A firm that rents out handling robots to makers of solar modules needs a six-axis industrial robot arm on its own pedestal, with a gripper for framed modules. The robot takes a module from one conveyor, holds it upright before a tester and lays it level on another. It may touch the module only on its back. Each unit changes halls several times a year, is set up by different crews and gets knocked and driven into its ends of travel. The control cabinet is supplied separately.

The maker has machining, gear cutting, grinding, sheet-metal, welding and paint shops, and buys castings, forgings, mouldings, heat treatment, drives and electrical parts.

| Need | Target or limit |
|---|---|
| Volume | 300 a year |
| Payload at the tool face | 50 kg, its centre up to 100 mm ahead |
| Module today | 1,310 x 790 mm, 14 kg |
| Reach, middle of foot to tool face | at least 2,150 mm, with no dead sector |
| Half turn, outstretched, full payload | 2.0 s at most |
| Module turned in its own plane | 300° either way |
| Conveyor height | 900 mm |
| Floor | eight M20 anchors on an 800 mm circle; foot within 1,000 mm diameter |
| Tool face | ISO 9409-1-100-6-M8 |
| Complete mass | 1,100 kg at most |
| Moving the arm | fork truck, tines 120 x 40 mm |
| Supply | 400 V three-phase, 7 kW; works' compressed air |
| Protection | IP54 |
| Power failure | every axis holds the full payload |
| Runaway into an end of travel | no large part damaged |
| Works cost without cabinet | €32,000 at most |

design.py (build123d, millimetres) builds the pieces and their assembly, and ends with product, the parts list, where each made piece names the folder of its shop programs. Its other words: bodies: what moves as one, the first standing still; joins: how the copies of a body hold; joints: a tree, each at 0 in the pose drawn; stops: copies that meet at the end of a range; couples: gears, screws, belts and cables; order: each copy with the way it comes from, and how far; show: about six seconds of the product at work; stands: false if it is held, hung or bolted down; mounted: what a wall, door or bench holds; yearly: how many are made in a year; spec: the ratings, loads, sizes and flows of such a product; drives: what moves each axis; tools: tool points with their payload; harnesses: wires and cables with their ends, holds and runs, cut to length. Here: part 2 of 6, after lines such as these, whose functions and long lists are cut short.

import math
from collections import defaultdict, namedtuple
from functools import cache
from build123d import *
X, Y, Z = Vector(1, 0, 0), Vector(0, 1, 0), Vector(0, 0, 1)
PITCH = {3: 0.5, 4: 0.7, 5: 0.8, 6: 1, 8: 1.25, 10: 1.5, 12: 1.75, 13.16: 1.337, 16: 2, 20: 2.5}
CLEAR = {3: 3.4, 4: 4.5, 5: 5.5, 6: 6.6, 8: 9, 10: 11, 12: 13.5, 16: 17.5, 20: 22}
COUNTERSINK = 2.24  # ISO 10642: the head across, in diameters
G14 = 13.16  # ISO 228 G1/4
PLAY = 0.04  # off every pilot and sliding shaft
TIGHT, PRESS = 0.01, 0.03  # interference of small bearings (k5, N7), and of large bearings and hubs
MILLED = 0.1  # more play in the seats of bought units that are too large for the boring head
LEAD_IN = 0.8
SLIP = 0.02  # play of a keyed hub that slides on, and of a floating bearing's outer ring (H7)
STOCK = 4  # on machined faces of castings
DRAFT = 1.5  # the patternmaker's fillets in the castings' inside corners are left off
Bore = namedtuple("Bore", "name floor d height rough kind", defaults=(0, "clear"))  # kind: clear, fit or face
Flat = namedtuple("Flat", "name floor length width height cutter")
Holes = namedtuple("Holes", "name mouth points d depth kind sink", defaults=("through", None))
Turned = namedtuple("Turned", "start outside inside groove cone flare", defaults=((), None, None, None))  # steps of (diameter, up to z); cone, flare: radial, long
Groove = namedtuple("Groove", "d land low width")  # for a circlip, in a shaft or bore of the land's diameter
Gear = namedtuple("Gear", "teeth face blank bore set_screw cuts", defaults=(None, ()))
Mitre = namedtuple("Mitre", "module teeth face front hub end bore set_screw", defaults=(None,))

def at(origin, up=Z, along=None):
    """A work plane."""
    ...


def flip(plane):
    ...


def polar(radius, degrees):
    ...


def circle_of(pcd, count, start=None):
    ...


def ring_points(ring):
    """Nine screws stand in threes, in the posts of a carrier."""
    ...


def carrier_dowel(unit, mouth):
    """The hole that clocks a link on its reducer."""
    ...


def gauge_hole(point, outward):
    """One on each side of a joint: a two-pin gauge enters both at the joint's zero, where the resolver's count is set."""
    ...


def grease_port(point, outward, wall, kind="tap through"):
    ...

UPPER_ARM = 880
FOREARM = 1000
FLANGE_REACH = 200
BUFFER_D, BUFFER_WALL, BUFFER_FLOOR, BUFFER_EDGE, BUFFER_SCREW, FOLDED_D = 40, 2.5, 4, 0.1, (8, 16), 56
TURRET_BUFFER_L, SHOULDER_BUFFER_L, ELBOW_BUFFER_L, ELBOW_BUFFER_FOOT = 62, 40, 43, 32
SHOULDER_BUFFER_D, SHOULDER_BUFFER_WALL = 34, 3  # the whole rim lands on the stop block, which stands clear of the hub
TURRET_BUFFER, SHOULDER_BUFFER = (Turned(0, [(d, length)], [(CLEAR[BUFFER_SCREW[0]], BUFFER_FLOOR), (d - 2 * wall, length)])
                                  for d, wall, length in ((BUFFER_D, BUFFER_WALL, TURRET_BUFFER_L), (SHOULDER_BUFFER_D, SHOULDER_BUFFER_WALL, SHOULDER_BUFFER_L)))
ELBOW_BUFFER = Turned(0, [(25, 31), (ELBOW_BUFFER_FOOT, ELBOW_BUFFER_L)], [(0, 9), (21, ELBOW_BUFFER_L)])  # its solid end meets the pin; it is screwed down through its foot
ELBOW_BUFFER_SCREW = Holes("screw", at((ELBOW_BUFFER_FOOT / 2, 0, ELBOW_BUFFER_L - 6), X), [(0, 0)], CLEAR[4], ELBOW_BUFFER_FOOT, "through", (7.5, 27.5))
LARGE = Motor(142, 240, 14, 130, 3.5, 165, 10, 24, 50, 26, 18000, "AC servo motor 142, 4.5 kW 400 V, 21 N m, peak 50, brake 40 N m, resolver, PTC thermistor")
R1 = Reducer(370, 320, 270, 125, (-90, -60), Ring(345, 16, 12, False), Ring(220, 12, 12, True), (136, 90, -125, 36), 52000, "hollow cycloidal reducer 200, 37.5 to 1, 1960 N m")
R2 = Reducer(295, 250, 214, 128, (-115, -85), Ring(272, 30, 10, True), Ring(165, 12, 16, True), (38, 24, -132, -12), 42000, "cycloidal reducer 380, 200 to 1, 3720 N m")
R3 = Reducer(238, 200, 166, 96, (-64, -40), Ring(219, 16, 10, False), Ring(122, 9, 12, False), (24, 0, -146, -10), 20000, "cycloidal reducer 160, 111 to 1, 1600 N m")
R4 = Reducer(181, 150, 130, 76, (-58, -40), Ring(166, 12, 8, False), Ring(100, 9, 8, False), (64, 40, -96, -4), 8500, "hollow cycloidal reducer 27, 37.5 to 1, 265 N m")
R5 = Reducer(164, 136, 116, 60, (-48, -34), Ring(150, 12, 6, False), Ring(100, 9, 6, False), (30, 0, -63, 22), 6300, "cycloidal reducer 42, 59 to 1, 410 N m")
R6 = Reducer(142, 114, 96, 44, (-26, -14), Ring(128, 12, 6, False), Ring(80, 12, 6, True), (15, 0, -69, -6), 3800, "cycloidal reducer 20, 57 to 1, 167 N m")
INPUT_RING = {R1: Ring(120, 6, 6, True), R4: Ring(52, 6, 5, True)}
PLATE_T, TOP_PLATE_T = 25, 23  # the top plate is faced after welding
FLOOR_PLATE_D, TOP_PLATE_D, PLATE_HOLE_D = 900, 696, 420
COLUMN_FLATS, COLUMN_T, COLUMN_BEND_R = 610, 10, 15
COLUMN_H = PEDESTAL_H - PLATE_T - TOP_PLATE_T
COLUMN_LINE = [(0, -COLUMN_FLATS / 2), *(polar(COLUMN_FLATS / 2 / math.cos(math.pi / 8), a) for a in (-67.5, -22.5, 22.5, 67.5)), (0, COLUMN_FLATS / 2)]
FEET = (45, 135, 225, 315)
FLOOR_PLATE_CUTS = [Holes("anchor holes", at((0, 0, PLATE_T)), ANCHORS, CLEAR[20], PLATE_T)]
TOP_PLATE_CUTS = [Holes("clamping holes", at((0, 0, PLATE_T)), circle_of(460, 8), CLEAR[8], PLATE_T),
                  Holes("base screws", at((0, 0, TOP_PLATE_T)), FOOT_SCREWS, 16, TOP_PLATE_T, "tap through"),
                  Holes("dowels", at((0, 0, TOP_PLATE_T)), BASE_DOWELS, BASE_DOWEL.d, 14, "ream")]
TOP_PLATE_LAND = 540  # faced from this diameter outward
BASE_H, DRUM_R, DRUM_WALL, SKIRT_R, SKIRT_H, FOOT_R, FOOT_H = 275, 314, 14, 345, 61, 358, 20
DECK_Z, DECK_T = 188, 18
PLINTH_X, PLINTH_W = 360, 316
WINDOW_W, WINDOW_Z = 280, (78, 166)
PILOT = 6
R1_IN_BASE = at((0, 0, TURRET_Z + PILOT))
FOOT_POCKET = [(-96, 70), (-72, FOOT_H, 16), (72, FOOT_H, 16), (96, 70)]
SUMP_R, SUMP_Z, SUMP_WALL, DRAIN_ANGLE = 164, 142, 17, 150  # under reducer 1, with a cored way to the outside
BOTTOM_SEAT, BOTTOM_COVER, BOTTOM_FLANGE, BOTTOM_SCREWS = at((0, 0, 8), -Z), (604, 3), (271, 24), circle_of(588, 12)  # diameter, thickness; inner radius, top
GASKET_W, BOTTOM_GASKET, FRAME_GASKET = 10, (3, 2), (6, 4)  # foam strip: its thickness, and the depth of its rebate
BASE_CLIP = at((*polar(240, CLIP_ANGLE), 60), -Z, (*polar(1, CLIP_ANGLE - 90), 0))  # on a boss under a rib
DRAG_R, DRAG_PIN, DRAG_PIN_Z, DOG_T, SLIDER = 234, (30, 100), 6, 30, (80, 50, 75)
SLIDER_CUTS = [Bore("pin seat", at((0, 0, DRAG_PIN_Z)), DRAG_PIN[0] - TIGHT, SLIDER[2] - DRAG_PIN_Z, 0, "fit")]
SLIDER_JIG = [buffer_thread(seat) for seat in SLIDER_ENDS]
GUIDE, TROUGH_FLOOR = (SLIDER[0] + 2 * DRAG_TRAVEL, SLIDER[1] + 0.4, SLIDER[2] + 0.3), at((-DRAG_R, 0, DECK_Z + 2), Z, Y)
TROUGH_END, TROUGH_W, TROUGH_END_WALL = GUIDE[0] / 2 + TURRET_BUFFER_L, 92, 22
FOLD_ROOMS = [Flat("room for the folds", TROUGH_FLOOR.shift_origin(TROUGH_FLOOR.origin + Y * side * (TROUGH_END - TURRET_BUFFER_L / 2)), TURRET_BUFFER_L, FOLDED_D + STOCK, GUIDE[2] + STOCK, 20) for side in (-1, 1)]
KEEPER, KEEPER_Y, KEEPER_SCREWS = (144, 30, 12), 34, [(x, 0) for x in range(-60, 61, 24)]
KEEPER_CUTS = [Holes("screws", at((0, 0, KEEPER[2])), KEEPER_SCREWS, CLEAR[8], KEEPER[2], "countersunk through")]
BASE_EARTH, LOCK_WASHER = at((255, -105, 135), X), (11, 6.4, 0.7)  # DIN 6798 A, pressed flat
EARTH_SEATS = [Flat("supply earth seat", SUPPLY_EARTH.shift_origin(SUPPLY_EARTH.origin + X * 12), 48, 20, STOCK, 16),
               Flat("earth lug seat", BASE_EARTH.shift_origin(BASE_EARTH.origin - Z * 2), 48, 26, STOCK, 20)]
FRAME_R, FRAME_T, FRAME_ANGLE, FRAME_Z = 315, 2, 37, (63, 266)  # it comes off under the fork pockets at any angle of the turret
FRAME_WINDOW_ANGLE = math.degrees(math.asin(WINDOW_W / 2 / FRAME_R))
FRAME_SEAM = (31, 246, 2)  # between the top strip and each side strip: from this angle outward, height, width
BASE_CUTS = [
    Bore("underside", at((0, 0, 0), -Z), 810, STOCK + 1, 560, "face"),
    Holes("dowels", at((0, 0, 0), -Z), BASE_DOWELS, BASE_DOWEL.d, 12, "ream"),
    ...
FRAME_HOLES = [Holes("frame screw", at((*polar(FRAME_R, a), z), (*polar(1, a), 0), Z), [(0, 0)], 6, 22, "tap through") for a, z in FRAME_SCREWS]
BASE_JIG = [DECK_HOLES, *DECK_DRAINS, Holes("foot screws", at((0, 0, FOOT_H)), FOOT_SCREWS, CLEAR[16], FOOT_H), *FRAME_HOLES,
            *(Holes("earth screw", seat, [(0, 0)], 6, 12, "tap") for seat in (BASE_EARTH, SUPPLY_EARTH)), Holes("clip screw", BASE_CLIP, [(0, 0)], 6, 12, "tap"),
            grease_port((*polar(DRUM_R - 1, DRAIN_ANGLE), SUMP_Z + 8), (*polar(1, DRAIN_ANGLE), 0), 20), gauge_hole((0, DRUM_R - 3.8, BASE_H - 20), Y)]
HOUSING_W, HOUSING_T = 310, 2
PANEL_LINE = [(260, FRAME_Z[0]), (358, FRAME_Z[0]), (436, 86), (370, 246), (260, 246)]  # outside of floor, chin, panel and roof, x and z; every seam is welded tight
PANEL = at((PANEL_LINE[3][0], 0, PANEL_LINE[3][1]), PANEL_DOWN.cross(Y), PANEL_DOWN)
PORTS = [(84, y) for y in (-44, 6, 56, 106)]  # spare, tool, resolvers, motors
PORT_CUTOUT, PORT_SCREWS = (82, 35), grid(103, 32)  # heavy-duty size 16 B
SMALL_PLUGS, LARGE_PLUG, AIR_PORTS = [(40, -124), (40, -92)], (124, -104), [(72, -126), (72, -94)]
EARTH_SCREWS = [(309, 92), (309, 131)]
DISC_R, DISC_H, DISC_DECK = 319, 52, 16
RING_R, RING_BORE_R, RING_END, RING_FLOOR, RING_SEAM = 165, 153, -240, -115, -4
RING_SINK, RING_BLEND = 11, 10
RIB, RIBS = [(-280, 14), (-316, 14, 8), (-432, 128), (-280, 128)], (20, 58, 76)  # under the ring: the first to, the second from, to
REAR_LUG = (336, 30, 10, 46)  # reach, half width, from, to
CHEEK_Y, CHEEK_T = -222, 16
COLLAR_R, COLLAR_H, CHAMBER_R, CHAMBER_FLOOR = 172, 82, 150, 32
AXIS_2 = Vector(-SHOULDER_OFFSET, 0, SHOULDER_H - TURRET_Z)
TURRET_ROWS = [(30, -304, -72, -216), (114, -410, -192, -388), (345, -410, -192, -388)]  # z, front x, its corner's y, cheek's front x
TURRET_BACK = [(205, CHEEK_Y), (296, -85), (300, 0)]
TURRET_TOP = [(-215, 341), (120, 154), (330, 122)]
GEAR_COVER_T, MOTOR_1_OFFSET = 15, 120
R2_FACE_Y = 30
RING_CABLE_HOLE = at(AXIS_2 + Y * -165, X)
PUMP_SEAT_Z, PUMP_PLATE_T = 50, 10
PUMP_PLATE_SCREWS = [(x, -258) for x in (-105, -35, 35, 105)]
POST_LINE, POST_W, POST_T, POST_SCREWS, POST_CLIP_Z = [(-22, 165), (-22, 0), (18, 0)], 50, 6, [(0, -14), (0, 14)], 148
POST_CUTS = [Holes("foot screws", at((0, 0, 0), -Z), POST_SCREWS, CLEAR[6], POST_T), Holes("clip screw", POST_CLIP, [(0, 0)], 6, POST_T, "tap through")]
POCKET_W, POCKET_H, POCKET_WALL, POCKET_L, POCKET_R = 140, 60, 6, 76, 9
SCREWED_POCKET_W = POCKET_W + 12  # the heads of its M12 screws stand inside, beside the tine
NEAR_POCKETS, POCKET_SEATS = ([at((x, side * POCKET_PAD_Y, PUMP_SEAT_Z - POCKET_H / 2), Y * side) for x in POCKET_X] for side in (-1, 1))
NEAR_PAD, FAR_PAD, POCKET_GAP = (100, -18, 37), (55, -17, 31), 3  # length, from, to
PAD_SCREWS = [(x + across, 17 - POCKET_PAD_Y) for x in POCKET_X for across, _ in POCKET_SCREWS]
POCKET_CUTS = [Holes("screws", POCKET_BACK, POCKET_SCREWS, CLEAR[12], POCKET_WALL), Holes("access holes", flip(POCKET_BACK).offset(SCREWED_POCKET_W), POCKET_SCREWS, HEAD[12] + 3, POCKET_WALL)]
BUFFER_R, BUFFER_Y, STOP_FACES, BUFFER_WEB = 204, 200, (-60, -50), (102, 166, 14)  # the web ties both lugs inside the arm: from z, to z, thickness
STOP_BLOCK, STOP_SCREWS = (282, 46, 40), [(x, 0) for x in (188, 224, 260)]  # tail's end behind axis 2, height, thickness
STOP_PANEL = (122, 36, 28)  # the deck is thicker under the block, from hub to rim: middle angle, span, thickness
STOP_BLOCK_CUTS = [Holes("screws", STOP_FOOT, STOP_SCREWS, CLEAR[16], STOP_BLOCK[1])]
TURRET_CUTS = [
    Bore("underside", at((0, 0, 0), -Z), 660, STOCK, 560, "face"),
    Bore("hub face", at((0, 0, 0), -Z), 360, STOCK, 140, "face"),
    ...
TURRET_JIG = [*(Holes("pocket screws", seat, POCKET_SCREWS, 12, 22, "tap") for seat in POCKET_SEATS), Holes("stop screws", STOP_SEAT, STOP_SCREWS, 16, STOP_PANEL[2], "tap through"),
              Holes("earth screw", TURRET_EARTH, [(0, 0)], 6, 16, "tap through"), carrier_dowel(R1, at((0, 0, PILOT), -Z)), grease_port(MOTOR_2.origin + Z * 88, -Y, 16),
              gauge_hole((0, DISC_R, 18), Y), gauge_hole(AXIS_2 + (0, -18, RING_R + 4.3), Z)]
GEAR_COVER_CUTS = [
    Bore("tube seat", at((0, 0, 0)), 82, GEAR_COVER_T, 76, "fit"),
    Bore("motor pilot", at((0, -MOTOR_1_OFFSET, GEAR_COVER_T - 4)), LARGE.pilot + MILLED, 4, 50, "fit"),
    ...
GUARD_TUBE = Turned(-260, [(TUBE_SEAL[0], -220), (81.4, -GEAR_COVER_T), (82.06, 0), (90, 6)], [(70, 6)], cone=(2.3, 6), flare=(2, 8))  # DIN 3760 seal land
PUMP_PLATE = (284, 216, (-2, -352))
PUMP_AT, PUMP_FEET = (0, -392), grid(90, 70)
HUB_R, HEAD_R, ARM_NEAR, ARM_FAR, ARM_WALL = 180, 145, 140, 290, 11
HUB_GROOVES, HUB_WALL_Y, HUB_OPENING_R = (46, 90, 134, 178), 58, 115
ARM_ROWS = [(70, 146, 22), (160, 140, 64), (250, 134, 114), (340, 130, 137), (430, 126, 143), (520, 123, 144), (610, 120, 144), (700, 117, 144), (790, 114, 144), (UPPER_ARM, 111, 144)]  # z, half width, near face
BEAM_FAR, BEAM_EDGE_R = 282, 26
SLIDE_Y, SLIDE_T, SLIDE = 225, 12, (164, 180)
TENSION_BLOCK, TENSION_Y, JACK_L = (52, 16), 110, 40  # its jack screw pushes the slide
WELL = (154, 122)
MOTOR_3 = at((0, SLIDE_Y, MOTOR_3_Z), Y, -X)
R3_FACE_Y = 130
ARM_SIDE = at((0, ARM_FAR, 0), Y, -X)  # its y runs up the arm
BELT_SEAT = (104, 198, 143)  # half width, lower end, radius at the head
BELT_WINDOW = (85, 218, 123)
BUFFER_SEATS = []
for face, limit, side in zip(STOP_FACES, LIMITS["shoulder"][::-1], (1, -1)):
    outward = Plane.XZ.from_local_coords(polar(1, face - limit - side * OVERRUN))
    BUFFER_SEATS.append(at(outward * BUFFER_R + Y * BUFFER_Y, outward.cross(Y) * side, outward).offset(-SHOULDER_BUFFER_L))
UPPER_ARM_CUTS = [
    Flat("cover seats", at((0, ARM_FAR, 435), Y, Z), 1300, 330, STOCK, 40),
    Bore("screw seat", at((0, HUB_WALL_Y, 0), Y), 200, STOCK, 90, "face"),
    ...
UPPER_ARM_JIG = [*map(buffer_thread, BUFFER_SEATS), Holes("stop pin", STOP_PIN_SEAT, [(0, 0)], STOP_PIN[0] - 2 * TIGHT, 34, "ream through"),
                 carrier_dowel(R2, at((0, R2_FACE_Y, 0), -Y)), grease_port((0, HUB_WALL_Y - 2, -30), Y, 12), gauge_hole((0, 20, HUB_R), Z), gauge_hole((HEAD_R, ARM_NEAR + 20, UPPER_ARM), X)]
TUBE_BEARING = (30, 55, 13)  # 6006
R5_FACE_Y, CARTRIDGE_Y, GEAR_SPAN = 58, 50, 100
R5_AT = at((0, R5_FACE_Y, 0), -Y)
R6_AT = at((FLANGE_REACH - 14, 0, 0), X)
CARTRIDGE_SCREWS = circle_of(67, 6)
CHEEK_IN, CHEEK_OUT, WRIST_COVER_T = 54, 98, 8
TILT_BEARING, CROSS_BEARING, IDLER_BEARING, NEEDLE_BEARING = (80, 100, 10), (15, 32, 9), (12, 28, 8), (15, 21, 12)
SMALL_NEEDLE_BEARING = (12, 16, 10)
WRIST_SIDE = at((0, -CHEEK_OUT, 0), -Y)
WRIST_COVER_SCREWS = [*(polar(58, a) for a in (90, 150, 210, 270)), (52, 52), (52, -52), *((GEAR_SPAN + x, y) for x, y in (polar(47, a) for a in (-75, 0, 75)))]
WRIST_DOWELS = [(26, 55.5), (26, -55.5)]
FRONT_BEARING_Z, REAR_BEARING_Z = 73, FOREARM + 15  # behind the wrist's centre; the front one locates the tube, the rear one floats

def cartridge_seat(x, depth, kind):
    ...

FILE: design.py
TILT_HOUSING_CUTS = [
    Bore("reducer 5 seat", flip(R5_AT.offset(R5.seat[1])), 184, STOCK + 1, 110, "face"),
    Bore("reducer 5 pilot", flip(R5_AT.offset(R5.seat[1] + 28)), R5.body + MILLED, 28, R5.body - 10, "fit"),
    Holes("reducer 5 screws", flip(R5_AT.offset(R5.seat[1])), ring_points(R5.case_ring), 6, 16, "tap"),
    Flat("cover seat", WRIST_SIDE.shift_origin((45, -CHEEK_OUT, 0)), 360, 140, STOCK, 63),
    Bore("bearing seat", at((0, -CHEEK_IN - 2, 0), -Y), TILT_BEARING[1] - 2 * TIGHT, 12, 0, "fit"),
    Bore("bearing shoulder", at((0, 2 - CHEEK_IN, 0), -Y), 94, 4),
    Bore("cartridge room", at((GEAR_SPAN, -CARTRIDGE_Y, 0), -Y), 80.4, 18, 40), *cartridge_seat(GEAR_SPAN, 10, "tap"),
    Bore("room for the idler's hub", at((GEAR_SPAN / 2, -66, 0), -Y), 40, STOCK),
    Holes("cover screws", WRIST_SIDE, WRIST_COVER_SCREWS, 5, 13, "tap"),
    Holes("dowels", WRIST_SIDE, WRIST_DOWELS, 5, 8, "ream"),
    Bore("reducer 6 seat", R6_AT.offset(R6.seat[0]), 160, STOCK + 1, 90, "face"),
    Bore("reducer 6 pilot", R6_AT.offset(-R6.length - 1), R6.body + MILLED, 19, 70, "fit"),
    Holes("reducer 6 screws", R6_AT.offset(R6.seat[0]), ring_points(R6.case_ring), 6, 16, "tap")]
TILT_HOUSING_JIG = [*(grease_port((114, 0, side * 49), (-1, 0, side), 24) for side in (-1, 1)), gauge_hole((0, 80, R5.flange / 2 + 1), Z), gauge_hole((150, 0, R6.flange / 2), Z)]
CARTRIDGE = Turned(37, [(56 - PLAY, CARTRIDGE_Y), (TILT_BEARING[0] + TIGHT, 68)], [(CROSS_BEARING[1] - TIGHT, 46), (28, 59), (CROSS_BEARING[1] - TIGHT, 68)])
CARTRIDGE_CUTS = [Holes("screws", at((0, 0, 68)), CARTRIDGE_SCREWS, CLEAR[5], 18, "through", (9.5, 6))]
WRIST_CAP = Turned(0, [(R5.flange, 20), (80, 27)], [(R5.body, 16), (0, 27)])
WRIST_CAP_CUTS = [Holes("screws", at((0, 0, 20)), ring_points(R5.case_ring), CLEAR[6], 20), grease_port((-26, 0, 27), Z, 11)]
WRIST_COVER_FACE, WRIST_PLUGS = at((0, 0, 0), -Z), [(-32, 0), (GEAR_SPAN + 26, 0)]
WRIST_COVER_CUTS = [Bore("stud pilot", at((GEAR_SPAN / 2, 0, 3), -Z), 16, 3, 0, "fit"),
                    Holes("screws", WRIST_COVER_FACE, WRIST_COVER_SCREWS, CLEAR[5], WRIST_COVER_T),
                    Holes("stud screw", WRIST_COVER_FACE, [(GEAR_SPAN / 2, 0)], CLEAR[6], WRIST_COVER_T),
                    Holes("dowels", WRIST_COVER_FACE, WRIST_DOWELS, 5, WRIST_COVER_T, "ream through"),
                    Holes("fill plug", WRIST_COVER_FACE, WRIST_PLUGS, G14, WRIST_COVER_T, "tap through")]
IDLER_STUD = Turned(74, [(IDLER_BEARING[0] + TIGHT, 82), (16.5, 84.4), (30, CHEEK_OUT), (16 - PLAY, CHEEK_OUT + 2.5)])
IDLER_STUD_CUTS = [Holes("screw", at((0, 0, IDLER_STUD.outside[-1][1])), [(0, 0)], 6, 12, "tap")]
TOOL_FLANGE = Turned(-19, [(125 - PLAY, 0)], [(R6.carrier, -14), (0, -6), (63, 0)])  # ISO 9409-1-100-6-M8; its web shuts in the grease of reducer 6
TOOL_SCREWS, TOOL_DOWEL = circle_of(100, 6), (50, 0)
TOOL_FLANGE_CUTS = [Holes("carrier screws", at((0, 0, 0)), ring_points(R6.carrier_ring), CLEAR[6], 14, "through", (11, 7)),
                    Holes("tool screws", at((0, 0, 0)), TOOL_SCREWS, 8, 19, "tap through"),
                    Holes("dowel", at((0, 0, 0)), [TOOL_DOWEL], 8, 8, "ream")]
TOOL_FLANGE_JIG = [carrier_dowel(R6, at((0, 0, -14), -Z)), gauge_hole((0, 62.5, -10), Y)]

# ---------------------------------------------------------------- gears and shafts
MODULE, BACKLASH, IDLER_BORE = 2, 0.05, IDLER_BEARING[1] - TIGHT
TURRET_WHEEL = Gear(96, (8, 30), Turned(-3, [(150, 8), (196, 30)], [(136, 0), (90, 30)]), 136,
                    cuts=[Holes("screws", at((0, 0, 30)), ring_points(INPUT_RING[R1]), CLEAR[6], 30)])
TURRET_PINION = Gear(24, (23, 49), Turned(7, [(40, 23), (52, 49)], [(24, 49)]), 24, 15)
ROLL_WHEEL = Gear(60, (4, 20), Turned(-3, [(76, 4), (124, 20)], [(64, 0), (38, 20)]), 64,
                  cuts=[Holes("screws", at((0, 0, 20)), ring_points(INPUT_RING[R4]), CLEAR[5], 20, "through", (9.5, 7))])
ROLL_IDLER_W, ROLL_IDLER_BORE = 38, CROSS_BEARING[1] - TIGHT  # a 6002 at each end, against a shoulder
ROLL_IDLER = Gear(60, (0, ROLL_IDLER_W), Turned(0, [(124, ROLL_IDLER_W)], [(ROLL_IDLER_BORE, CROSS_BEARING[2]), (28, ROLL_IDLER_W - CROSS_BEARING[2]), (ROLL_IDLER_BORE, ROLL_IDLER_W)]), ROLL_IDLER_BORE,
                  cuts=[Holes("lightening holes", at((0, 0, 38)), circle_of(76, 8), 24, 38)])
ROLL_PINION = Gear(25, (36, 50), Turned(5, [(28, 36), (54, 50)], [(14, 50)]), 14, 14)
BEND_PINION = Gear(20, (32, 46), Turned(5, [(26, 32), (44, 46)], [(14, 46)]), 14, 11)
FLANGE_PINION = Gear(25, (17, 31), Turned(5, [(26, 17), (54, 31)], [(14, 31)]), 14, 11)
TUBE_GEAR = Gear(34, (12, 24), Turned(0, [(44, 12), (72, 24)], [(30, 24)]), 30, 6)
CORE_GEAR = Gear(29, (0, 12), Turned(0, [(62, 12), (28, 24)], [(12, 24)]), 12, 18)
WRIST_GEAR = Gear(25, (72, 84), Turned(68, [(21, 69), (28, 72), (54, 84), (28, 95)], [(15, 95)]), 15, 89.5)
WRIST_IDLER = Gear(25, (72, 84), Turned(68.4, [(36, 72), (54, 84)], [(IDLER_BORE, 82), (25, 84)]), IDLER_BORE)  # captive between the cartridges and the stud
LARGE_MITRE = Mitre(3, 26, 13, 33, 50, 70, 30, 53)
SMALL_MITRE = Mitre(2.5, 20, 10, 20, 26, 36, 15)
LARGE_SHIM, SMALL_SHIM = (42, 30, 1), (21, 15, 1)  # DIN 988, picked to set each mitre gear's mounting distance
SHAFT_CIRCLIP, BORE_CIRCLIP = (2.2, 1), (-5, 2)  # band, thickness
# The two drive shafts, z from the wrist's centre backward: tubes on pressed ends, stiff enough to run below their whirling speeds.
# On each spigot a ground land centres the tube; then a straight knurl at the nose cuts its own splines, at whatever angle the end goes in
TUBE_D, CORE_D, CORE_TAIL_D = TUBE_BEARING[0], NEEDLE_BEARING[0], SMALL_NEEDLE_BEARING[0]
TUBE_FRONT, TUBE_END, CORE_FRONT, CORE_END, SPIGOT_L = 39, FOREARM + 172, 17, FOREARM + 198, 30
TUBE_SPAN, CORE_SPAN = (92, FOREARM + 9), (129, FOREARM - 41)
TUBE_SIZE, CORE_SIZE, LAND_L = (40, 34, 35, 34.5), (28, 24, 25, 24.5), 20  # outside, bore, seat of the land, seat of the knurl
(TUBE_LAND, TUBE_KNURL), (CORE_LAND, CORE_KNURL) = ((size[2] + PRESS + TIGHT, size[3] + 2 * PRESS) for size in (TUBE_SIZE, CORE_SIZE))  # the knurl's teeth, DIN 82 RAA 0.8, rise 0.2 more
TUBE_SHAFT, CORE_SHAFT = (Turned(low, [(d, high)], [(land, low + LAND_L + 1), (knurl, low + SPIGOT_L + 2), (bore, high - SPIGOT_L - 2), (knurl, high - LAND_L - 1), (land, high)])
                          for (low, high), (d, bore, land, knurl) in ((TUBE_SPAN, TUBE_SIZE), (CORE_SPAN, CORE_SIZE)))
NEEDLES = (TUBE_FRONT, TUBE_SPAN[1] - SPIGOT_L - 14, TUBE_END - SMALL_NEEDLE_BEARING[2])  # none lies under a press fit
MITRE_GROOVE = Groove(14.3, CORE_D, SMALL_MITRE.front - 1.1, 1.1)  # DIN 471
FRONT_JOURNAL = Turned(TUBE_FRONT, [(TUBE_D - SLIP, FRONT_BEARING_Z), (TUBE_D + TIGHT, FRONT_BEARING_Z + TUBE_BEARING[2]), (38, TUBE_SPAN[0]),
                                    (TUBE_LAND, TUBE_SPAN[0] + LAND_L), (TUBE_KNURL, TUBE_SPAN[0] + SPIGOT_L)],
                       [(NEEDLE_BEARING[1] - 2 * TIGHT, TUBE_FRONT + NEEDLE_BEARING[2]), (16, TUBE_SPAN[0] + SPIGOT_L)])
REAR_JOURNAL = Turned(NEEDLES[1], [(32, TUBE_SPAN[1] - SPIGOT_L), (TUBE_KNURL, TUBE_SPAN[1] - LAND_L), (TUBE_LAND, TUBE_SPAN[1]), (38, REAR_BEARING_Z),
                                   (TUBE_D + TIGHT, REAR_BEARING_Z + TUBE_BEARING[2]), (TUBE_D - SLIP, TUBE_END)],
                      [(NEEDLE_BEARING[1] - 2 * TIGHT, NEEDLES[1] + NEEDLE_BEARING[2]), (15, NEEDLES[2]), (SMALL_NEEDLE_BEARING[1] - 2 * TIGHT, TUBE_END)])
FRONT_STUB = Turned(CORE_FRONT, [(CORE_D, CORE_SPAN[0] - 4), (CORE_SIZE[0], CORE_SPAN[0]), (CORE_LAND, CORE_SPAN[0] + LAND_L), (CORE_KNURL, CORE_SPAN[0] + SPIGOT_L)], groove=MITRE_GROOVE)
REAR_STUB = Turned(CORE_SPAN[1] - SPIGOT_L, [(CORE_KNURL, CORE_SPAN[1] - LAND_L), (CORE_LAND, CORE_SPAN[1]), (CORE_SIZE[0], CORE_SPAN[1] + 4), (CORE_D, NEEDLES[1] + NEEDLE_BEARING[2] - 0.5),
                                             (13, NEEDLES[2] - 2), (CORE_TAIL_D, CORE_END)])
CROSS_SHAFT = Turned(CORE_FRONT, [(CORE_D - TIGHT, CARTRIDGE.start), (CORE_D + TIGHT, 95)], groove=MITRE_GROOVE)
TUBE_SPACER = Turned(REAR_BEARING_Z + TUBE_BEARING[2], [(35, TUBE_END - 24)], [(30.2, TUBE_END - 24)])  # from the rear bearing to the tube's gear
TUBE_KEYS, CORE_KEYS, CROSS_KEYS = (61, TUBE_END - 15), (28.5, CORE_END - 12), (28.5, 82)
# Pressed into the idler's bearings, so that gear, bearings and spacers go in as one, 0.2 short of their slot; a lead-in finds the pin
IDLER_SPACER = Turned(-5.9, [(19, 0), (CROSS_BEARING[0] + TIGHT, CROSS_BEARING[2])], [(12 + PLAY, CROSS_BEARING[2])], flare=(0.6, 2))
THRUST_WASHER = Turned(0, [(28, 2.95)], [(15.2, 2.95)])  # one on each face of the front journal: 0.1 of end play

# ---------------------------------------------------------------- gripper: z out of the flange
UNION_L, UNION_RING, UNION_PILOT = 52, (170, 2, 30), 63  # rotary feed-through, ISO 9409-1-100-6-M8 at both ends; ring: diameter, from, to
UNION_RACE = (133, 20, 26)
# The stator floats on its own bearings: only its pin, in an open slot of the stay, keeps it from turning
TORQUE_STAY_T, STAY_GAP, STAY_PIN = 8, 2, (8, 24)
UNION_FLAT, UNION_STEP, UNION_BLOCK = R5_FACE_Y - R5.seat[0] + WRIST_CAP.outside[0][1] - STAY_GAP, 16, (162, 68)
UNION_PIN = Holes("stay pin", at((UNION_FLAT, 0, 9), X), [(0, 0)], STAY_PIN[0], 13)
STAY_TIP, STAY_SLOT = FLANGE_REACH + UNION_STEP - STAY_GAP, (13, STAY_PIN[0] + 0.3)  # depth, width
TORQUE_STAY = [(43, -63, 8), (145, -63, 20), (STAY_TIP, -34, 4), (STAY_TIP, 34, 4), (145, 63, 20), (43, 63, 8)]
TORQUE_STAY_SCREWS = [point for point in ring_points(R5.case_ring) if point[0] > TORQUE_STAY[0][0]]
TORQUE_STAY_CLIPS = [(130, -46.5), (130, 46.5)]
TORQUE_STAY_CUTS = [Holes("cap screws", at((0, 0, TORQUE_STAY_T)), TORQUE_STAY_SCREWS, CLEAR[6], TORQUE_STAY_T),
                    Holes("clip screws", at((0, 0, TORQUE_STAY_T)), TORQUE_STAY_CLIPS, 6, TORQUE_STAY_T, "tap through")]
GRIPPER_PLATE = (190, 440, 15)
RAIL, RAIL_WALL, RAIL_L, RAIL_Y = 40, 8, 900, 200
RAIL_PLUG = RAIL - 2 * RAIL_WALL - 0.4  # its shank leaves room for the scatter of the raw bore, and for the epoxy that seals it
RAIL_SCREWS, CUPS, RAIL_PORT = [(x, 0) for x in (-75, -25, 25, 75)], [(x, 0) for x in (-405, -135, 135, 405)], (-240, 0)
CUP_D, CUP_H = 80, 49
VALVE_X, VALVE_SCREWS = -240, [(-24, 19), (24, -19)]
GRIPPER_FACE = at((0, 0, GRIPPER_PLATE[2]))
GRIPPER_PLATE_CUTS = [
    Bore("flange pilot", at((0, 0, 0)), UNION_PILOT, GRIPPER_PLATE[2], 56, "fit"),
    Holes("flange screws", GRIPPER_FACE, TOOL_SCREWS, CLEAR[8], GRIPPER_PLATE[2]),
    Holes("dowel", GRIPPER_FACE, [TOOL_DOWEL], 8, GRIPPER_PLATE[2], "ream through"),
    Holes("rail screws", GRIPPER_FACE, [(x, side * RAIL_Y) for side in (-1, 1) for x, _ in RAIL_SCREWS], CLEAR[5], GRIPPER_PLATE[2]),
    Holes("valve screws", GRIPPER_FACE, [(VALVE_X + x, -y) for x, y in VALVE_SCREWS], 6, GRIPPER_PLATE[2], "tap through")]
RAIL_CUTS = [Holes("cups", at((0, 0, RAIL / 2)), CUPS, G14, RAIL_WALL, "tap through"),
             Holes("vacuum port", at((0, 0, -RAIL / 2), -Z), [RAIL_PORT], G14, RAIL_WALL, "tap through"),
             Holes("plate screws", at((0, 0, RAIL / 2)), RAIL_SCREWS, 5, RAIL_WALL, "tap through")]
SOLAR, SOLAR_GLASS, SOLAR_CELL, SOLAR_SHIFT = (1310, 790, 28), 4.5, 126, (-10, 45)


# ================================================================ sketches and features
def outline(points):
    """A face through corners (x, y), or (x, y, radius) where one is rounded."""
    corners, edges = [], []
    for k, point in enumerate(points):
        before, here, after = (Vector(*p[:2]) for p in (points[k - 1], point, points[(k + 1) % len(points)]))
        a, b = (before - here).normalized(), (after - here).normalized()
        if len(point) == 2:
            corners.append([here])
            continue
        half, radius = math.radians(a.get_angle(b)) / 2, point[2]
        corners.append([here + a * (radius / math.tan(half)), here + (a + b).normalized() * (radius / math.sin(half) - radius), here + b * (radius / math.tan(half))])
    for corner, following in zip(corners, corners[1:] + corners[:1]):
        if len(corner) == 3:
            edges.append(Edge.make_three_point_arc(*corner))
        edges.append(Edge.make_line(corner[-1], following[0]))
    return Face(Wire(edges))


def spun(points, plane=Plane.XY, angle=360):
    """A half section (r, z) revolved about the plane's z; a sector lies evenly about its x."""
    return plane.location * Solid.revolve(Plane.XZ * outline(points), angle, Axis.Z).rotate(Axis.Z, -angle / 2)


def drafted(points, plane, height, draft=DRAFT):
    """A pad that narrows away from its plane."""
    face = outline(points if outline(points).normal_at().Z > 0 else points[::-1])
    return plane.location * Solid.extrude_taper(face, (0, 0, height), draft)


def oblong(x0, x1, y0, y1, radius):
    return [(x0, y0, radius), (x1, y0, radius), (x1, y1, radius), (x0, y1, radius)]


def turned_lines(piece, edge=0.5):
    """Outer and inner line (r, z) of a turned piece, with a lead-in on every free edge."""
    def line(steps, way):
        points, low = [], piece.start
        for k, (d, high) in enumerate(steps):
            for z, other, inward in ((low, k - 1, 1), (high, k + 1, -1)):
                free = (d - steps[other][0]) * way / 2 if 0 <= other < len(steps) else 1
                cut = min(edge, (high - low) / 3) if free > edge and d else 0
                points += [(d / 2 - way * cut, z), (d / 2, z + inward * cut)][::inward] if cut else [(d / 2, z)]
            low = high
        return points
    end = piece.outside[-1][1]
    outer, inner = line(piece.outside, 1), line(piece.inside, -1) or [(0, piece.start), (0, end)]
    if piece.cone:
        outer[:2] = [(outer[1][0] - piece.cone[0], piece.start), (outer[1][0], piece.start + piece.cone[1])]
    if piece.flare:
        r, (wider, length) = inner[1][0], piece.flare
        inner = [(r + wider, piece.start), (r, piece.start + length), (r, end - length), (r + wider, end)]
    return outer, inner


def half_section(piece, edge=0.5):
    outer, inner = turned_lines(piece, edge)
    return Plane.XZ * outline(outer + inner[::-1])


def tap_drill(size):
    return round(size - PITCH[size], 1)


def countersink(holes):
    return round(COUNTERSINK * next(size for size, clear in CLEAR.items() if clear == holes.d), 2)


def hole_section(holes):
    r, depth = holes.d / 2, holes.depth
    if holes.kind == "tap":
        core, floor = tap_drill(holes.d) / 2, depth + 2 * PITCH[holes.d]
        return [(0, 0), (0, -floor), (core, -floor), (core, -depth), (r, -depth), (r, 0)]
    if holes.kind == "ream":
        return [(0, 0), (0, -depth - 1), (r - 0.1, -depth - 1), (r - 0.1, -depth), (r, -depth), (r, 0)]
    mouth = [(r, -holes.sink[1]), (holes.sink[0] / 2, -holes.sink[1]), (holes.sink[0] / 2, 0)] if holes.sink else [(r, 0)]
    if "countersunk" in holes.kind:
        mouth = [(r, r - countersink(holes) / 2), (countersink(holes) / 2, 0)]
    return [(0, 0), (0, -depth), (r, -depth), *mouth]


def machine(cuts):
    """Takes seats, flats and holes out of the piece that is being built."""
    for cut in cuts:
        if isinstance(cut, Flat):
            shape = oblong(-cut.length / 2, cut.length / 2, -cut.width / 2, cut.width / 2, cut.cutter / 2)
            extrude(cut.floor * outline(shape), cut.height, dir=cut.floor.z_dir, mode=Mode.SUBTRACT)
        elif isinstance(cut, Bore):
            r, h = cut.d / 2, cut.height
            mouth = [(r, h - LEAD_IN), (r + LEAD_IN, h)] if cut.kind == "fit" else [(r, h)]
            add(spun([(0, 0), (r, 0), *mouth, (0, h)], cut.floor), mode=Mode.SUBTRACT)
    holes = [cut.mouth.location * Pos(x, y) * spun(hole_section(cut)) for cut in cuts if isinstance(cut, Holes) for x, y in cut.points]
    if holes:
        add(holes, mode=Mode.SUBTRACT)


def folded(line, thickness, radius):
    """Section of a sheet whose outside follows the line, bending to the left."""
    points = [Vector(*p) for p in line]
    normals = [Z.cross(b - a).normalized() for a, b in zip(points, points[1:])]
    shifts = [normals[0], *((a + b) / (1 + a.dot(b)) for a, b in zip(normals, normals[1:])), normals[-1]]
    inner = [tuple(p + s * thickness)[:2] for p, s in zip(points, shifts)][::-1]
    return outline([line[0], *((*p, radius + thickness) for p in line[1:-1]), line[-1], inner[0], *((*p, radius) for p in inner[1:-1]), inner[-1]])


def groove_ring(groove):
    floor, clear = groove.d / 2, groove.land - groove.d / 2
    return spun([(floor, groove.low), (clear, groove.low), (clear, groove.low + groove.width), (floor, groove.low + groove.width)])


def make_turned(piece, cuts=(), edge=0.5):
    with BuildPart() as part:
        revolve(half_section(piece, edge))
        if piece.groove:
            add(groove_ring(piece.groove), mode=Mode.SUBTRACT)
        machine(cuts)
    return part.part


def make_plate(blank, thickness, cuts=(), z=0):
    with BuildPart() as plate:
        extrude(Pos(0, 0, z) * blank, thickness, dir=Z)
        machine(cuts)
    return plate.part


def make_casting(skin, room, cuts):
    with BuildPart() as casting:
        add(skin)
        add(room, mode=Mode.SUBTRACT)
        machine(cuts)
    return casting.part


# ================================================================ pedestal
def ring_blank(diameter):
    with BuildSketch() as blank:
        Circle(diameter / 2)
        Circle(PLATE_HOLE_D / 2, mode=Mode.SUBTRACT)
    return blank.sketch


def make_floor_plate():
    return make_plate(ring_blank(FLOOR_PLATE_D), PLATE_T, FLOOR_PLATE_CUTS)


def make_top_plate():
    with BuildPart() as plate:
        extrude(ring_blank(TOP_PLATE_D), TOP_PLATE_T)
        extrude(ring_blank(TOP_PLATE_LAND), PLATE_T)
        machine(TOP_PLATE_CUTS)
    return plate.part


def make_column_half():
    with BuildPart() as half:
        extrude(folded(COLUMN_LINE, COLUMN_T, COLUMN_BEND_R), COLUMN_H, dir=Z)
    return half.part


# ================================================================ base
def round_window(margin, inner, outer):
    """A shell on the drum, so much larger than the window all round."""
    low, high, half = WINDOW_Z[0] - margin, WINDOW_Z[1] + margin, FRAME_WINDOW_ANGLE + math.degrees((margin + 2) / FRAME_R)
    return spun([(inner, low), (outer, low), (outer, high), (inner, high)], angle=2 * half)


@cache
def base_skin():
    top, low = BASE_H + STOCK, -STOCK
    with BuildPart() as skin:
        add(spun([(0, low), (SKIRT_R, low), (SKIRT_R - 1, FOOT_H, 10), (324, SKIRT_H - 2, 5), (DRUM_R, SKIRT_H - 1, 4), (DRUM_R - 4.5, top), (0, top)]))
        for angle in FEET:
            foot = at((0, 0, 0), Z, (*polar(1, angle), 0))
            add(spun([(300, low), (FOOT_R, low), (FOOT_R - 1, FOOT_H + 3, 8), (322, SKIRT_H - 3), (300, SKIRT_H - 3)], foot, 36))
            around = spun([(DRUM_R + 1.4, FOOT_H - 1), (380, FOOT_H - 1), (380, 69), (DRUM_R + 0.2, 69)], foot, 40)
            add(around & foot.location * Solid.extrude(Plane.YZ * outline(FOOT_POCKET), X * 400), mode=Mode.SUBTRACT)
        add(drafted(oblong(200, PLINTH_X + 2, -PLINTH_W / 2, PLINTH_W / 2, 16), at((0, 0, low)), SKIRT_H - low))
        add(spun([(300, SKIRT_H - 6), (FRAME_R, SKIRT_H - 6), (FRAME_R, top), (300, top)], angle=2 * FRAME_ANGLE + 1))  # seat of the frame
    return skin.part


@cache
def base_room():
    r, top, low, under = DRUM_R - DRUM_WALL, BASE_H + STOCK, -STOCK, DECK_Z - DECK_T
    seat, bore = R1_IN_BASE.origin.Z + R1.seat[0] + STOCK, R1.body / 2 - STOCK
    with BuildPart() as room:
        sump = [(SUMP_R + SUMP_WALL + 1, under, 6), (SUMP_R + SUMP_WALL, SUMP_Z - DECK_T, 10), (46, SUMP_Z - DECK_T), (46, SUMP_Z), (SUMP_R, SUMP_Z), (SUMP_R, under - 1), (bore, under - 1)]
        (mouth, shelf), rough = BOTTOM_FLANGE, BOTTOM_SEAT.origin.Z - STOCK
        flange = [(r, low), (r, rough), (mouth, rough), (mouth, shelf, 6), (r + 3, shelf, 6)]
        add(spun([(0, low), *flange, (r - 2, under, 10), *sump, (bore, seat), (185, seat), (196, DECK_Z, 6), (r - 2, DECK_Z, 10), (r - 4, top), (0, top)]))
        drain = Plane.YZ.rotated((0, 0, DRAIN_ANGLE))
        extrude(drain.offset(SUMP_R + 2) * outline(oblong(-19, 19, SUMP_Z - 10, under + 8, 6)), 139, dir=drain.z_dir, mode=Mode.SUBTRACT)
        extrude(drain.offset(SUMP_R - 4) * outline(oblong(-9, 9, SUMP_Z, SUMP_Z + 22, 4)), 134, dir=drain.z_dir)
        with BuildSketch(TROUGH_FLOOR.offset(-STOCK)):  # the drag stop's trough stands on the deck, and its ends run into the drum
            RectangleRounded(2 * (TROUGH_END + TROUGH_END_WALL), TROUGH_W, 12)
        extrude(amount=GUIDE[2] + 2 * STOCK, mode=Mode.SUBTRACT)
        with BuildSketch(TROUGH_FLOOR.offset(STOCK)):
            Rectangle(GUIDE[0] + 40, GUIDE[1] - 2 * STOCK)
            with GridLocations(2 * TROUGH_END - TURRET_BUFFER_L, 0, 2, 1):
                RectangleRounded(FOLD_ROOMS[0].length - 2 * STOCK, FOLD_ROOMS[0].width - 2 * STOCK, 8)
        extrude(amount=GUIDE[2] + 1)
        for angle in range(60, 360, 60):  # ribs under the deck
            rib = Plane.XZ.rotated((0, 0, angle)) * outline([(195, under + 1), (310, 60), (310, under + 1)])
            extrude(rib, 6, both=True, mode=Mode.SUBTRACT)
        add(spun([(0, 0), (10, 0), (15, BASE_CLIP.origin.Z - under - 4), (0, BASE_CLIP.origin.Z - under - 4)], BASE_CLIP), mode=Mode.SUBTRACT)
        add(drafted(oblong(230, PLINTH_X - 22, 20 - PLINTH_W / 2, PLINTH_W / 2 - 20, 30), at((0, 0, shelf)), SKIRT_H - 16 - shelf))
        extrude(at((240, 0, 0), X) * outline(oblong(-WINDOW_W / 2, WINDOW_W / 2, *WINDOW_Z, 20)), 90, dir=X)
        add(round_window(GASKET_W + 3, FRAME_R - FRAME_GASKET[1], FRAME_R + 2))  # rebate for the frame's gasket
        extrude(BASE_EARTH.offset(STOCK / 2) * outline(oblong(-12, 12, -12, 44, 6)), 22, dir=-X, mode=Mode.SUBTRACT)  # lug for the earth wire
    return room.part


def make_base():
    return make_casting(base_skin(), base_room(), BASE_CUTS + EARTH_SEATS + BASE_JIG)


def bottom_cover_blank():
    with BuildSketch() as blank:
        Circle(BOTTOM_COVER[0] / 2)
        with Locations(*BOTTOM_SCREWS):
            Circle(CLEAR[6] / 2 + 0.2, mode=Mode.SUBTRACT)
    return blank.sketch


def make_bottom_cover():
    return make_plate(bottom_cover_blank(), BOTTOM_COVER[1])


def make_bottom_gasket():
    inside = 2 * BOTTOM_FLANGE[0] + 4
    return make_sleeve(inside + 2 * GASKET_W, inside, -BOTTOM_GASKET[0], 0)


def make_stop_slider():
    with BuildPart() as slider:
        Box(*SLIDER, align=UP)
        machine(SLIDER_CUTS + SLIDER_JIG)
    return slider.part


def make_stop_keeper():
    with BuildPart() as keeper:
        Box(*KEEPER, align=UP)
        machine(KEEPER_CUTS)
    return keeper.part


def make_turret_buffer():
    return make_turned(TURRET_BUFFER, edge=BUFFER_EDGE)


def make_shoulder_buffer():
    return make_turned(SHOULDER_BUFFER, edge=BUFFER_EDGE)

def make_elbow_buffer():
    return make_turned(ELBOW_BUFFER, [ELBOW_BUFFER_SCREW], BUFFER_EDGE)


def make_frame_gasket():
    with BuildPart() as gasket:
        add(round_window(GASKET_W + 1.5, FRAME_R - FRAME_GASKET[0], FRAME_R))
        add(round_window(1.5, FRAME_R - 10, FRAME_R + 10), mode=Mode.SUBTRACT)
    return gasket.part


def make_connector_frame():
    with BuildPart() as frame:
        add(spun([(FRAME_R, FRAME_Z[0]), (FRAME_R + FRAME_T, FRAME_Z[0]), (FRAME_R + FRAME_T, FRAME_Z[1]), (FRAME_R, FRAME_Z[1])], angle=2 * FRAME_ANGLE))
        add(spun([(300, WINDOW_Z[0]), (330, WINDOW_Z[0]), (330, WINDOW_Z[1]), (300, WINDOW_Z[1])], angle=2 * FRAME_WINDOW_ANGLE), mode=Mode.SUBTRACT)
        start, z, width = FRAME_SEAM
        add([spun([(300, z), (330, z), (330, z + width), (300, z + width)], at((0, 0, 0), Z, (*polar(1, side * FRAME_ANGLE), 0)), 2 * (FRAME_ANGLE - start)) for side in (-1, 1)], mode=Mode.SUBTRACT)
        with Locations(*(holes.mouth for holes in FRAME_HOLES)):
            Cylinder(3.5, 10, mode=Mode.SUBTRACT)
    return frame.part


def panel_cutouts():
    with BuildSketch() as cutouts:
        with Locations(*PORTS):
            RectangleRounded(*PORT_CUTOUT, 2)
            with Locations(*PORT_SCREWS):
                Circle(CLEAR[4] / 2)
        with Locations(*SMALL_PLUGS, *AIR_PORTS):
            Circle(8.2)
        with Locations(LARGE_PLUG):
            Circle(25.2)
    return cutouts.sketch


def make_connector_panel():
    with BuildPart() as panel:
        extrude(Plane.XZ * folded(PANEL_LINE, HOUSING_T, HOUSING_T), HOUSING_W / 2 - HOUSING_T, both=True)
        Cylinder(FRAME_R + FRAME_T, 2 * BASE_H, mode=Mode.SUBTRACT)
        extrude(PANEL * panel_cutouts(), HOUSING_T + 1, both=True, mode=Mode.SUBTRACT)
    return panel.part


def connector_side_blank(holes=EARTH_SCREWS):
    back = math.sqrt((FRAME_R + FRAME_T) ** 2 - (HOUSING_W / 2 - HOUSING_T) ** 2)
    with BuildSketch() as blank:
        add(outline([(back, FRAME_Z[0]), *((*corner, 2 * HOUSING_T) for corner in PANEL_LINE[1:-1]), (back, PANEL_LINE[-1][1])]))
        if holes:
            with Locations(*holes):
                Circle(CLEAR[6] / 2, mode=Mode.SUBTRACT)
    return blank.sketch


def make_connector_side():
    return make_plate(connector_side_blank(), HOUSING_T)


def make_plain_connector_side():
    return make_plate(connector_side_blank(()), HOUSING_T)


# ================================================================ turret
def turret_plan(z, front, corner, cheek, wall=0, far=0):
    (x1, y1), (x2, y2), (x3, _) = TURRET_BACK
    return Pos(0, 0, z) * outline([(front - 4 + wall, far), (front + wall, corner + wall / 2, 30 - wall), (cheek + wall / 2, CHEEK_Y + wall, 30 - wall),
                                   (x1 - wall / 2, y1 + wall, 70 - wall), (x2 - wall, y2 + wall / 4, 150 - wall), (x3 - wall, far)])


def shoulder_ring():
    return spun([(0, RING_END), (RING_R, RING_END, 5), (RING_R + 4.5, 0), (0, 0)], at(AXIS_2, Y, -Z))


def turret_disc():
    top = COLLAR_H + STOCK
    return spun([(0, -STOCK), (DISC_R, -STOCK), (DISC_R, DISC_H, 8), (COLLAR_R, DISC_H + 5, 6), (COLLAR_R, top), (0, top)], at((0, 0, 0), Z, -Y))


@cache
def turret_skin():
    with BuildPart() as skin:
        loft([turret_plan(*row) for row in TURRET_ROWS], ruled=True)
        sky = outline([(-450, TURRET_TOP[0][1]), TURRET_TOP[0], (*TURRET_TOP[1], 200), TURRET_TOP[2], (330, 400), (-450, 400)])
        extrude(Plane.XZ.offset(-1) * sky, 240, dir=(0, -1, -0.025), mode=Mode.SUBTRACT)
        add(drafted(RIB, Plane.XZ, RIBS[2]))
        for seats, (length, low, high), end in ((NEAR_POCKETS, NEAR_PAD, -POCKET_GAP), (POCKET_SEATS, FAR_PAD, STOCK)):
            add([drafted(oblong(-POCKET_L / 2, POCKET_L / 2, low, high, 6), at(seat.origin, seat.z_dir, Z.cross(seat.z_dir)).offset(-length), length + end) for seat in seats])
        lug = drafted(oblong(DISC_R - 14, REAR_LUG[0], *REAR_LUG[2:], 3), Plane.XZ, REAR_LUG[1])
        add([lug, lug.mirror(Plane.XZ)])
        add(shoulder_ring())
        fillet(skin.edges(Select.NEW).filter_by(Plane.XZ).sort_by(SortBy.LENGTH)[-1], RING_BLEND)
        add(turret_disc())
    return skin.part


@cache
def turret_room():
    deck, floor, seat = DISC_H - DISC_DECK, RING_FLOOR - STOCK, R2_FACE_Y + R2.seat[0] + STOCK
    with BuildPart() as room:
        loft([turret_plan(z + 10, *row, CHEEK_T, -CHEEK_T - 4) for z, *row in TURRET_ROWS], ruled=True)
        extrude(Pos(0, 0, 40) * outline(oblong(-178, 276, -60, 20, 8)), 320, dir=Z)
        extrude(Plane.XZ.offset(RIBS[0]) * outline([(-340, 0), (-266, 0), (-436, 135), (-470, 135)]), RIBS[1] - RIBS[0], dir=-Y)  # between the ribs
        add([shoulder_ring(), turret_disc()], mode=Mode.SUBTRACT)
        add(spun([(0, -STOCK), (78, -STOCK), (78, CHAMBER_FLOOR + STOCK), (CHAMBER_R, CHAMBER_FLOOR + STOCK, 6), (CHAMBER_R, 100), (0, 100)]))
        add(spun([(166, -STOCK), (DISC_R - 16, -STOCK), (DISC_R - 17, deck, 8), (169, deck + 4, 8)]))
        extrude(Pos(0, 0, 2) * outline(oblong(160, DISC_R - 8, -DOG_T / 2, DOG_T / 2, 4)), deck + 4, dir=Z, mode=Mode.SUBTRACT)  # dog for the drag stop: a rib from hub to rim
        add(spun(oblong(160, DISC_R - 8, PUMP_SEAT_Z - STOP_PANEL[2], deck + 8, 3), at((0, 0, 0), Z, (*polar(1, STOP_PANEL[0]), 0)), STOP_PANEL[1]), mode=Mode.SUBTRACT)
        add(spun([(0, RING_END - 1), (RING_BORE_R + 4, RING_END - 1), (RING_BORE_R, RING_END + 3, 5), (RING_BORE_R - 1, floor, 4), (60, floor), (60, seat),
                  (RING_BORE_R - 1, seat, 3), (RING_BORE_R, 0), (0, 0)], at(AXIS_2, Y)))
        with BuildSketch(RING_CABLE_HOLE.offset(135)):
            SlotOverall(64, 48, rotation=90)
        extrude(amount=45)
    return room.part


def make_turret():
    return make_casting(turret_skin(), turret_room(), TURRET_CUTS + TURRET_JIG)


def gear_cover_blank():
    with BuildSketch() as blank:
        Circle(COLLAR_R)
        with Locations((0, -MOTOR_1_OFFSET)):
            RectangleRounded(LARGE.side + 6, LARGE.side + 6, 12)
            Circle(28, mode=Mode.SUBTRACT)
        Circle(39, mode=Mode.SUBTRACT)
    return blank.sketch


def make_gear_cover():
    return make_plate(gear_cover_blank(), GEAR_COVER_T, GEAR_COVER_CUTS)


def make_guard_tube():
    return make_turned(GUARD_TUBE)


def make_cable_post():
    with BuildPart() as post:
        extrude(Plane.XZ * folded(POST_LINE, POST_T, POST_T), POST_W / 2, both=True)
        machine(POST_CUTS)
    return post.part


def make_fork_pocket(width=SCREWED_POCKET_W, cuts=POCKET_CUTS):
    with BuildPart() as pocket:
        with BuildSketch(Plane.YZ):
            RectangleRounded(width, POCKET_H, POCKET_R)
            RectangleRounded(width - 2 * POCKET_WALL, POCKET_H - 2 * POCKET_WALL, POCKET_R - POCKET_WALL, mode=Mode.SUBTRACT)
        extrude(amount=POCKET_L / 2, both=True)
        machine(cuts)
    return pocket.part


def make_welded_fork_pocket():
    return make_fork_pocket(POCKET_W, ())


def stop_block_blank(foot=0):
    (tail, height, _), (front, back), drop = STOP_BLOCK, STOP_FACES, AXIS_2.Z - PUMP_SEAT_Z
    corner = lambda radius, angle: (polar(radius, angle)[0], polar(radius, angle)[1] + drop)
    toe = corner((drop - 5) / math.sin(math.radians(-front)), front)
    return outline([(toe[0], -foot), (tail, -foot), (tail, height, 3), (162, height, 6), (*corner(228, back), 4), (*corner(HUB_R + 4, back), 1), (*corner(HUB_R + 4, front), 1), toe])


def make_stop_block():
    return make_plate(stop_block_blank(), STOP_BLOCK[2], STOP_BLOCK_CUTS)


def pump_plate_blank():
    with BuildSketch() as blank:
        with Locations(PUMP_PLATE[2]):
            RectangleRounded(*PUMP_PLATE[:2], 6)
        with Locations(*PUMP_PLATE_SCREWS, *PAD_SCREWS):
            Circle(CLEAR[10] / 2, mode=Mode.SUBTRACT)
        with Locations(PUMP_AT), Locations(*PUMP_FEET):
            Circle(CLEAR[6] / 2 + 0.3, mode=Mode.SUBTRACT)
    return blank.sketch


def make_pump_plate():
    return make_plate(pump_plate_blank(), PUMP_PLATE_T)


# ================================================================ upper arm
def beam_section(z, half, near, wall=0):
    """The broad faces are crowned for draft from the parting at x = 0."""
    x, y0, y1, r, crown = half - wall, near + wall, BEAM_FAR - wall, BEAM_EDGE_R - wall, 3
    return Pos(0, 0, z) * outline([(0, y0), (x, y0 + crown, r), (x, y1 - crown, r), (0, y1), (-x, y1 - crown, r), (-x, y0 + crown, r)])


def keyhole(half, low, radius):
    with BuildSketch() as shape:
        add(outline(oblong(-half, half, low, UPPER_ARM, half - 75)))
        with Locations((0, UPPER_ARM)):
            Circle(radius)
    return shape.sketch


def buffer_lug(seat):
    root, tip = (at(seat.origin + seat.x_dir * reach, seat.x_dir, seat.z_dir) for reach in (-53, SHOULDER_BUFFER_D / 2 + 6))
    with BuildPart() as lug:
        loft([root * outline(oblong(-62, 0, -27, 27, 3)), tip * outline(oblong(-24, 0, -22, 22, 3))], ruled=True)
        with Locations(at((0, BUFFER_Y, 0), Y)):
            Cylinder(BUFFER_R + SHOULDER_BUFFER_D / 2 + 5, 80, mode=Mode.INTERSECT)
    return lug.part


@cache
def upper_arm_skin():
    far, r = ARM_FAR + STOCK, HUB_R
    grooves = [p for y in HUB_GROOVES for p in ((r, y - 13, 4), (r - 10, y - 8, 5), (r - 10, y + 8, 5), (r, y + 13, 4))]
    with BuildPart() as skin:
        loft([beam_section(*row) for row in ARM_ROWS])
        add(spun([(0, -STOCK), (r - 8, -STOCK), (r, 8, 8), *grooves, (r, far - 26, 24), (r - 22, far), (0, far)], at((0, 0, 0), Y, Z)))
        add(spun([(0, ARM_NEAR - STOCK), (HEAD_R, ARM_NEAR - STOCK, 10), (HEAD_R, far), (0, far)], at((0, 0, UPPER_ARM), Y, -Z)))
        extrude(ARM_SIDE.offset(STOCK) * keyhole(*BELT_SEAT), -30)
        with Locations(*BUFFER_SEATS):  # room for the buffers' folds
            Cylinder(FOLDED_D / 2, 2.5 * SHOULDER_BUFFER_L, align=UP, mode=Mode.SUBTRACT)
        add([buffer_lug(seat) for seat in BUFFER_SEATS])
    return skin.part


@cache
def upper_arm_room():
    far, lip, seat = ARM_FAR + STOCK, ARM_FAR - 16, R3_FACE_Y - R3.seat[1] + STOCK
    recess, floor = R2_FACE_Y - PILOT - STOCK, HUB_WALL_Y + STOCK
    with BuildPart() as room:
        loft([beam_section(*row, ARM_WALL) for row in ARM_ROWS])
        with Locations(at((0, 0, 0), Y)):  # wall for the carrier of reducer 2
            Cylinder(HUB_R - 12, 2 * floor, mode=Mode.SUBTRACT)
        with Locations(at((0, 0, UPPER_ARM), Y)):  # wall for the case of reducer 3
            Cylinder(HEAD_R - 8, 2 * seat, mode=Mode.SUBTRACT)
        with BuildSketch(MOTOR_3.offset(STOCK)):  # walls of the motor's well
            RectangleRounded(SLIDE[0] + 14, SLIDE[1] - 8, 14)
            with Locations((0, TENSION_Y - 12)):
                RectangleRounded(TENSION_BLOCK[0] + 6, 46, 6)
        extrude(amount=-30, mode=Mode.SUBTRACT)
        with BuildSketch(MOTOR_3):
            RectangleRounded(WELL[0] + 2 * ARM_WALL, WELL[1] + 2 * ARM_WALL, 20)
        extrude(amount=-156, mode=Mode.SUBTRACT)
        hub = at((0, 0, 0), Y, Z)  # a web shuts the grease of reducer 2 off from the hollow arm
        add(spun([(0, -STOCK), (131, -STOCK), (130, recess), (48, recess), (47, HUB_WALL_Y - 14, 6), (0, HUB_WALL_Y - 14)], hub))
        add(spun([(0, HUB_WALL_Y - 2), (48, HUB_WALL_Y - 2), (48, floor), (158, floor, 10), (158, lip, 16), (HUB_OPENING_R, lip), (HUB_OPENING_R, far), (0, far)], hub))
        add(spun([(0, ARM_NEAR - STOCK), (96, ARM_NEAR - STOCK), (96, seat), (133, seat, 6), (133, lip - 4, 6), (0, lip - 4)], at((0, 0, UPPER_ARM), Y, -Z)))
        extrude(ARM_SIDE.offset(STOCK) * keyhole(*BELT_WINDOW), -40)
        with BuildSketch(MOTOR_3.offset(STOCK + 1)):
            RectangleRounded(*WELL, 12)
        extrude(amount=-135)
        extrude(Plane.XZ.offset(-BUFFER_Y) * outline(oblong(-HUB_R, HUB_R, *BUFFER_WEB[:2], 4)), BUFFER_WEB[2] / 2, both=True, mode=Mode.SUBTRACT)
    return room.part


def make_upper_arm():
    return make_casting(upper_arm_skin(), upper_arm_room(), UPPER_ARM_CUTS + UPPER_ARM_JIG)
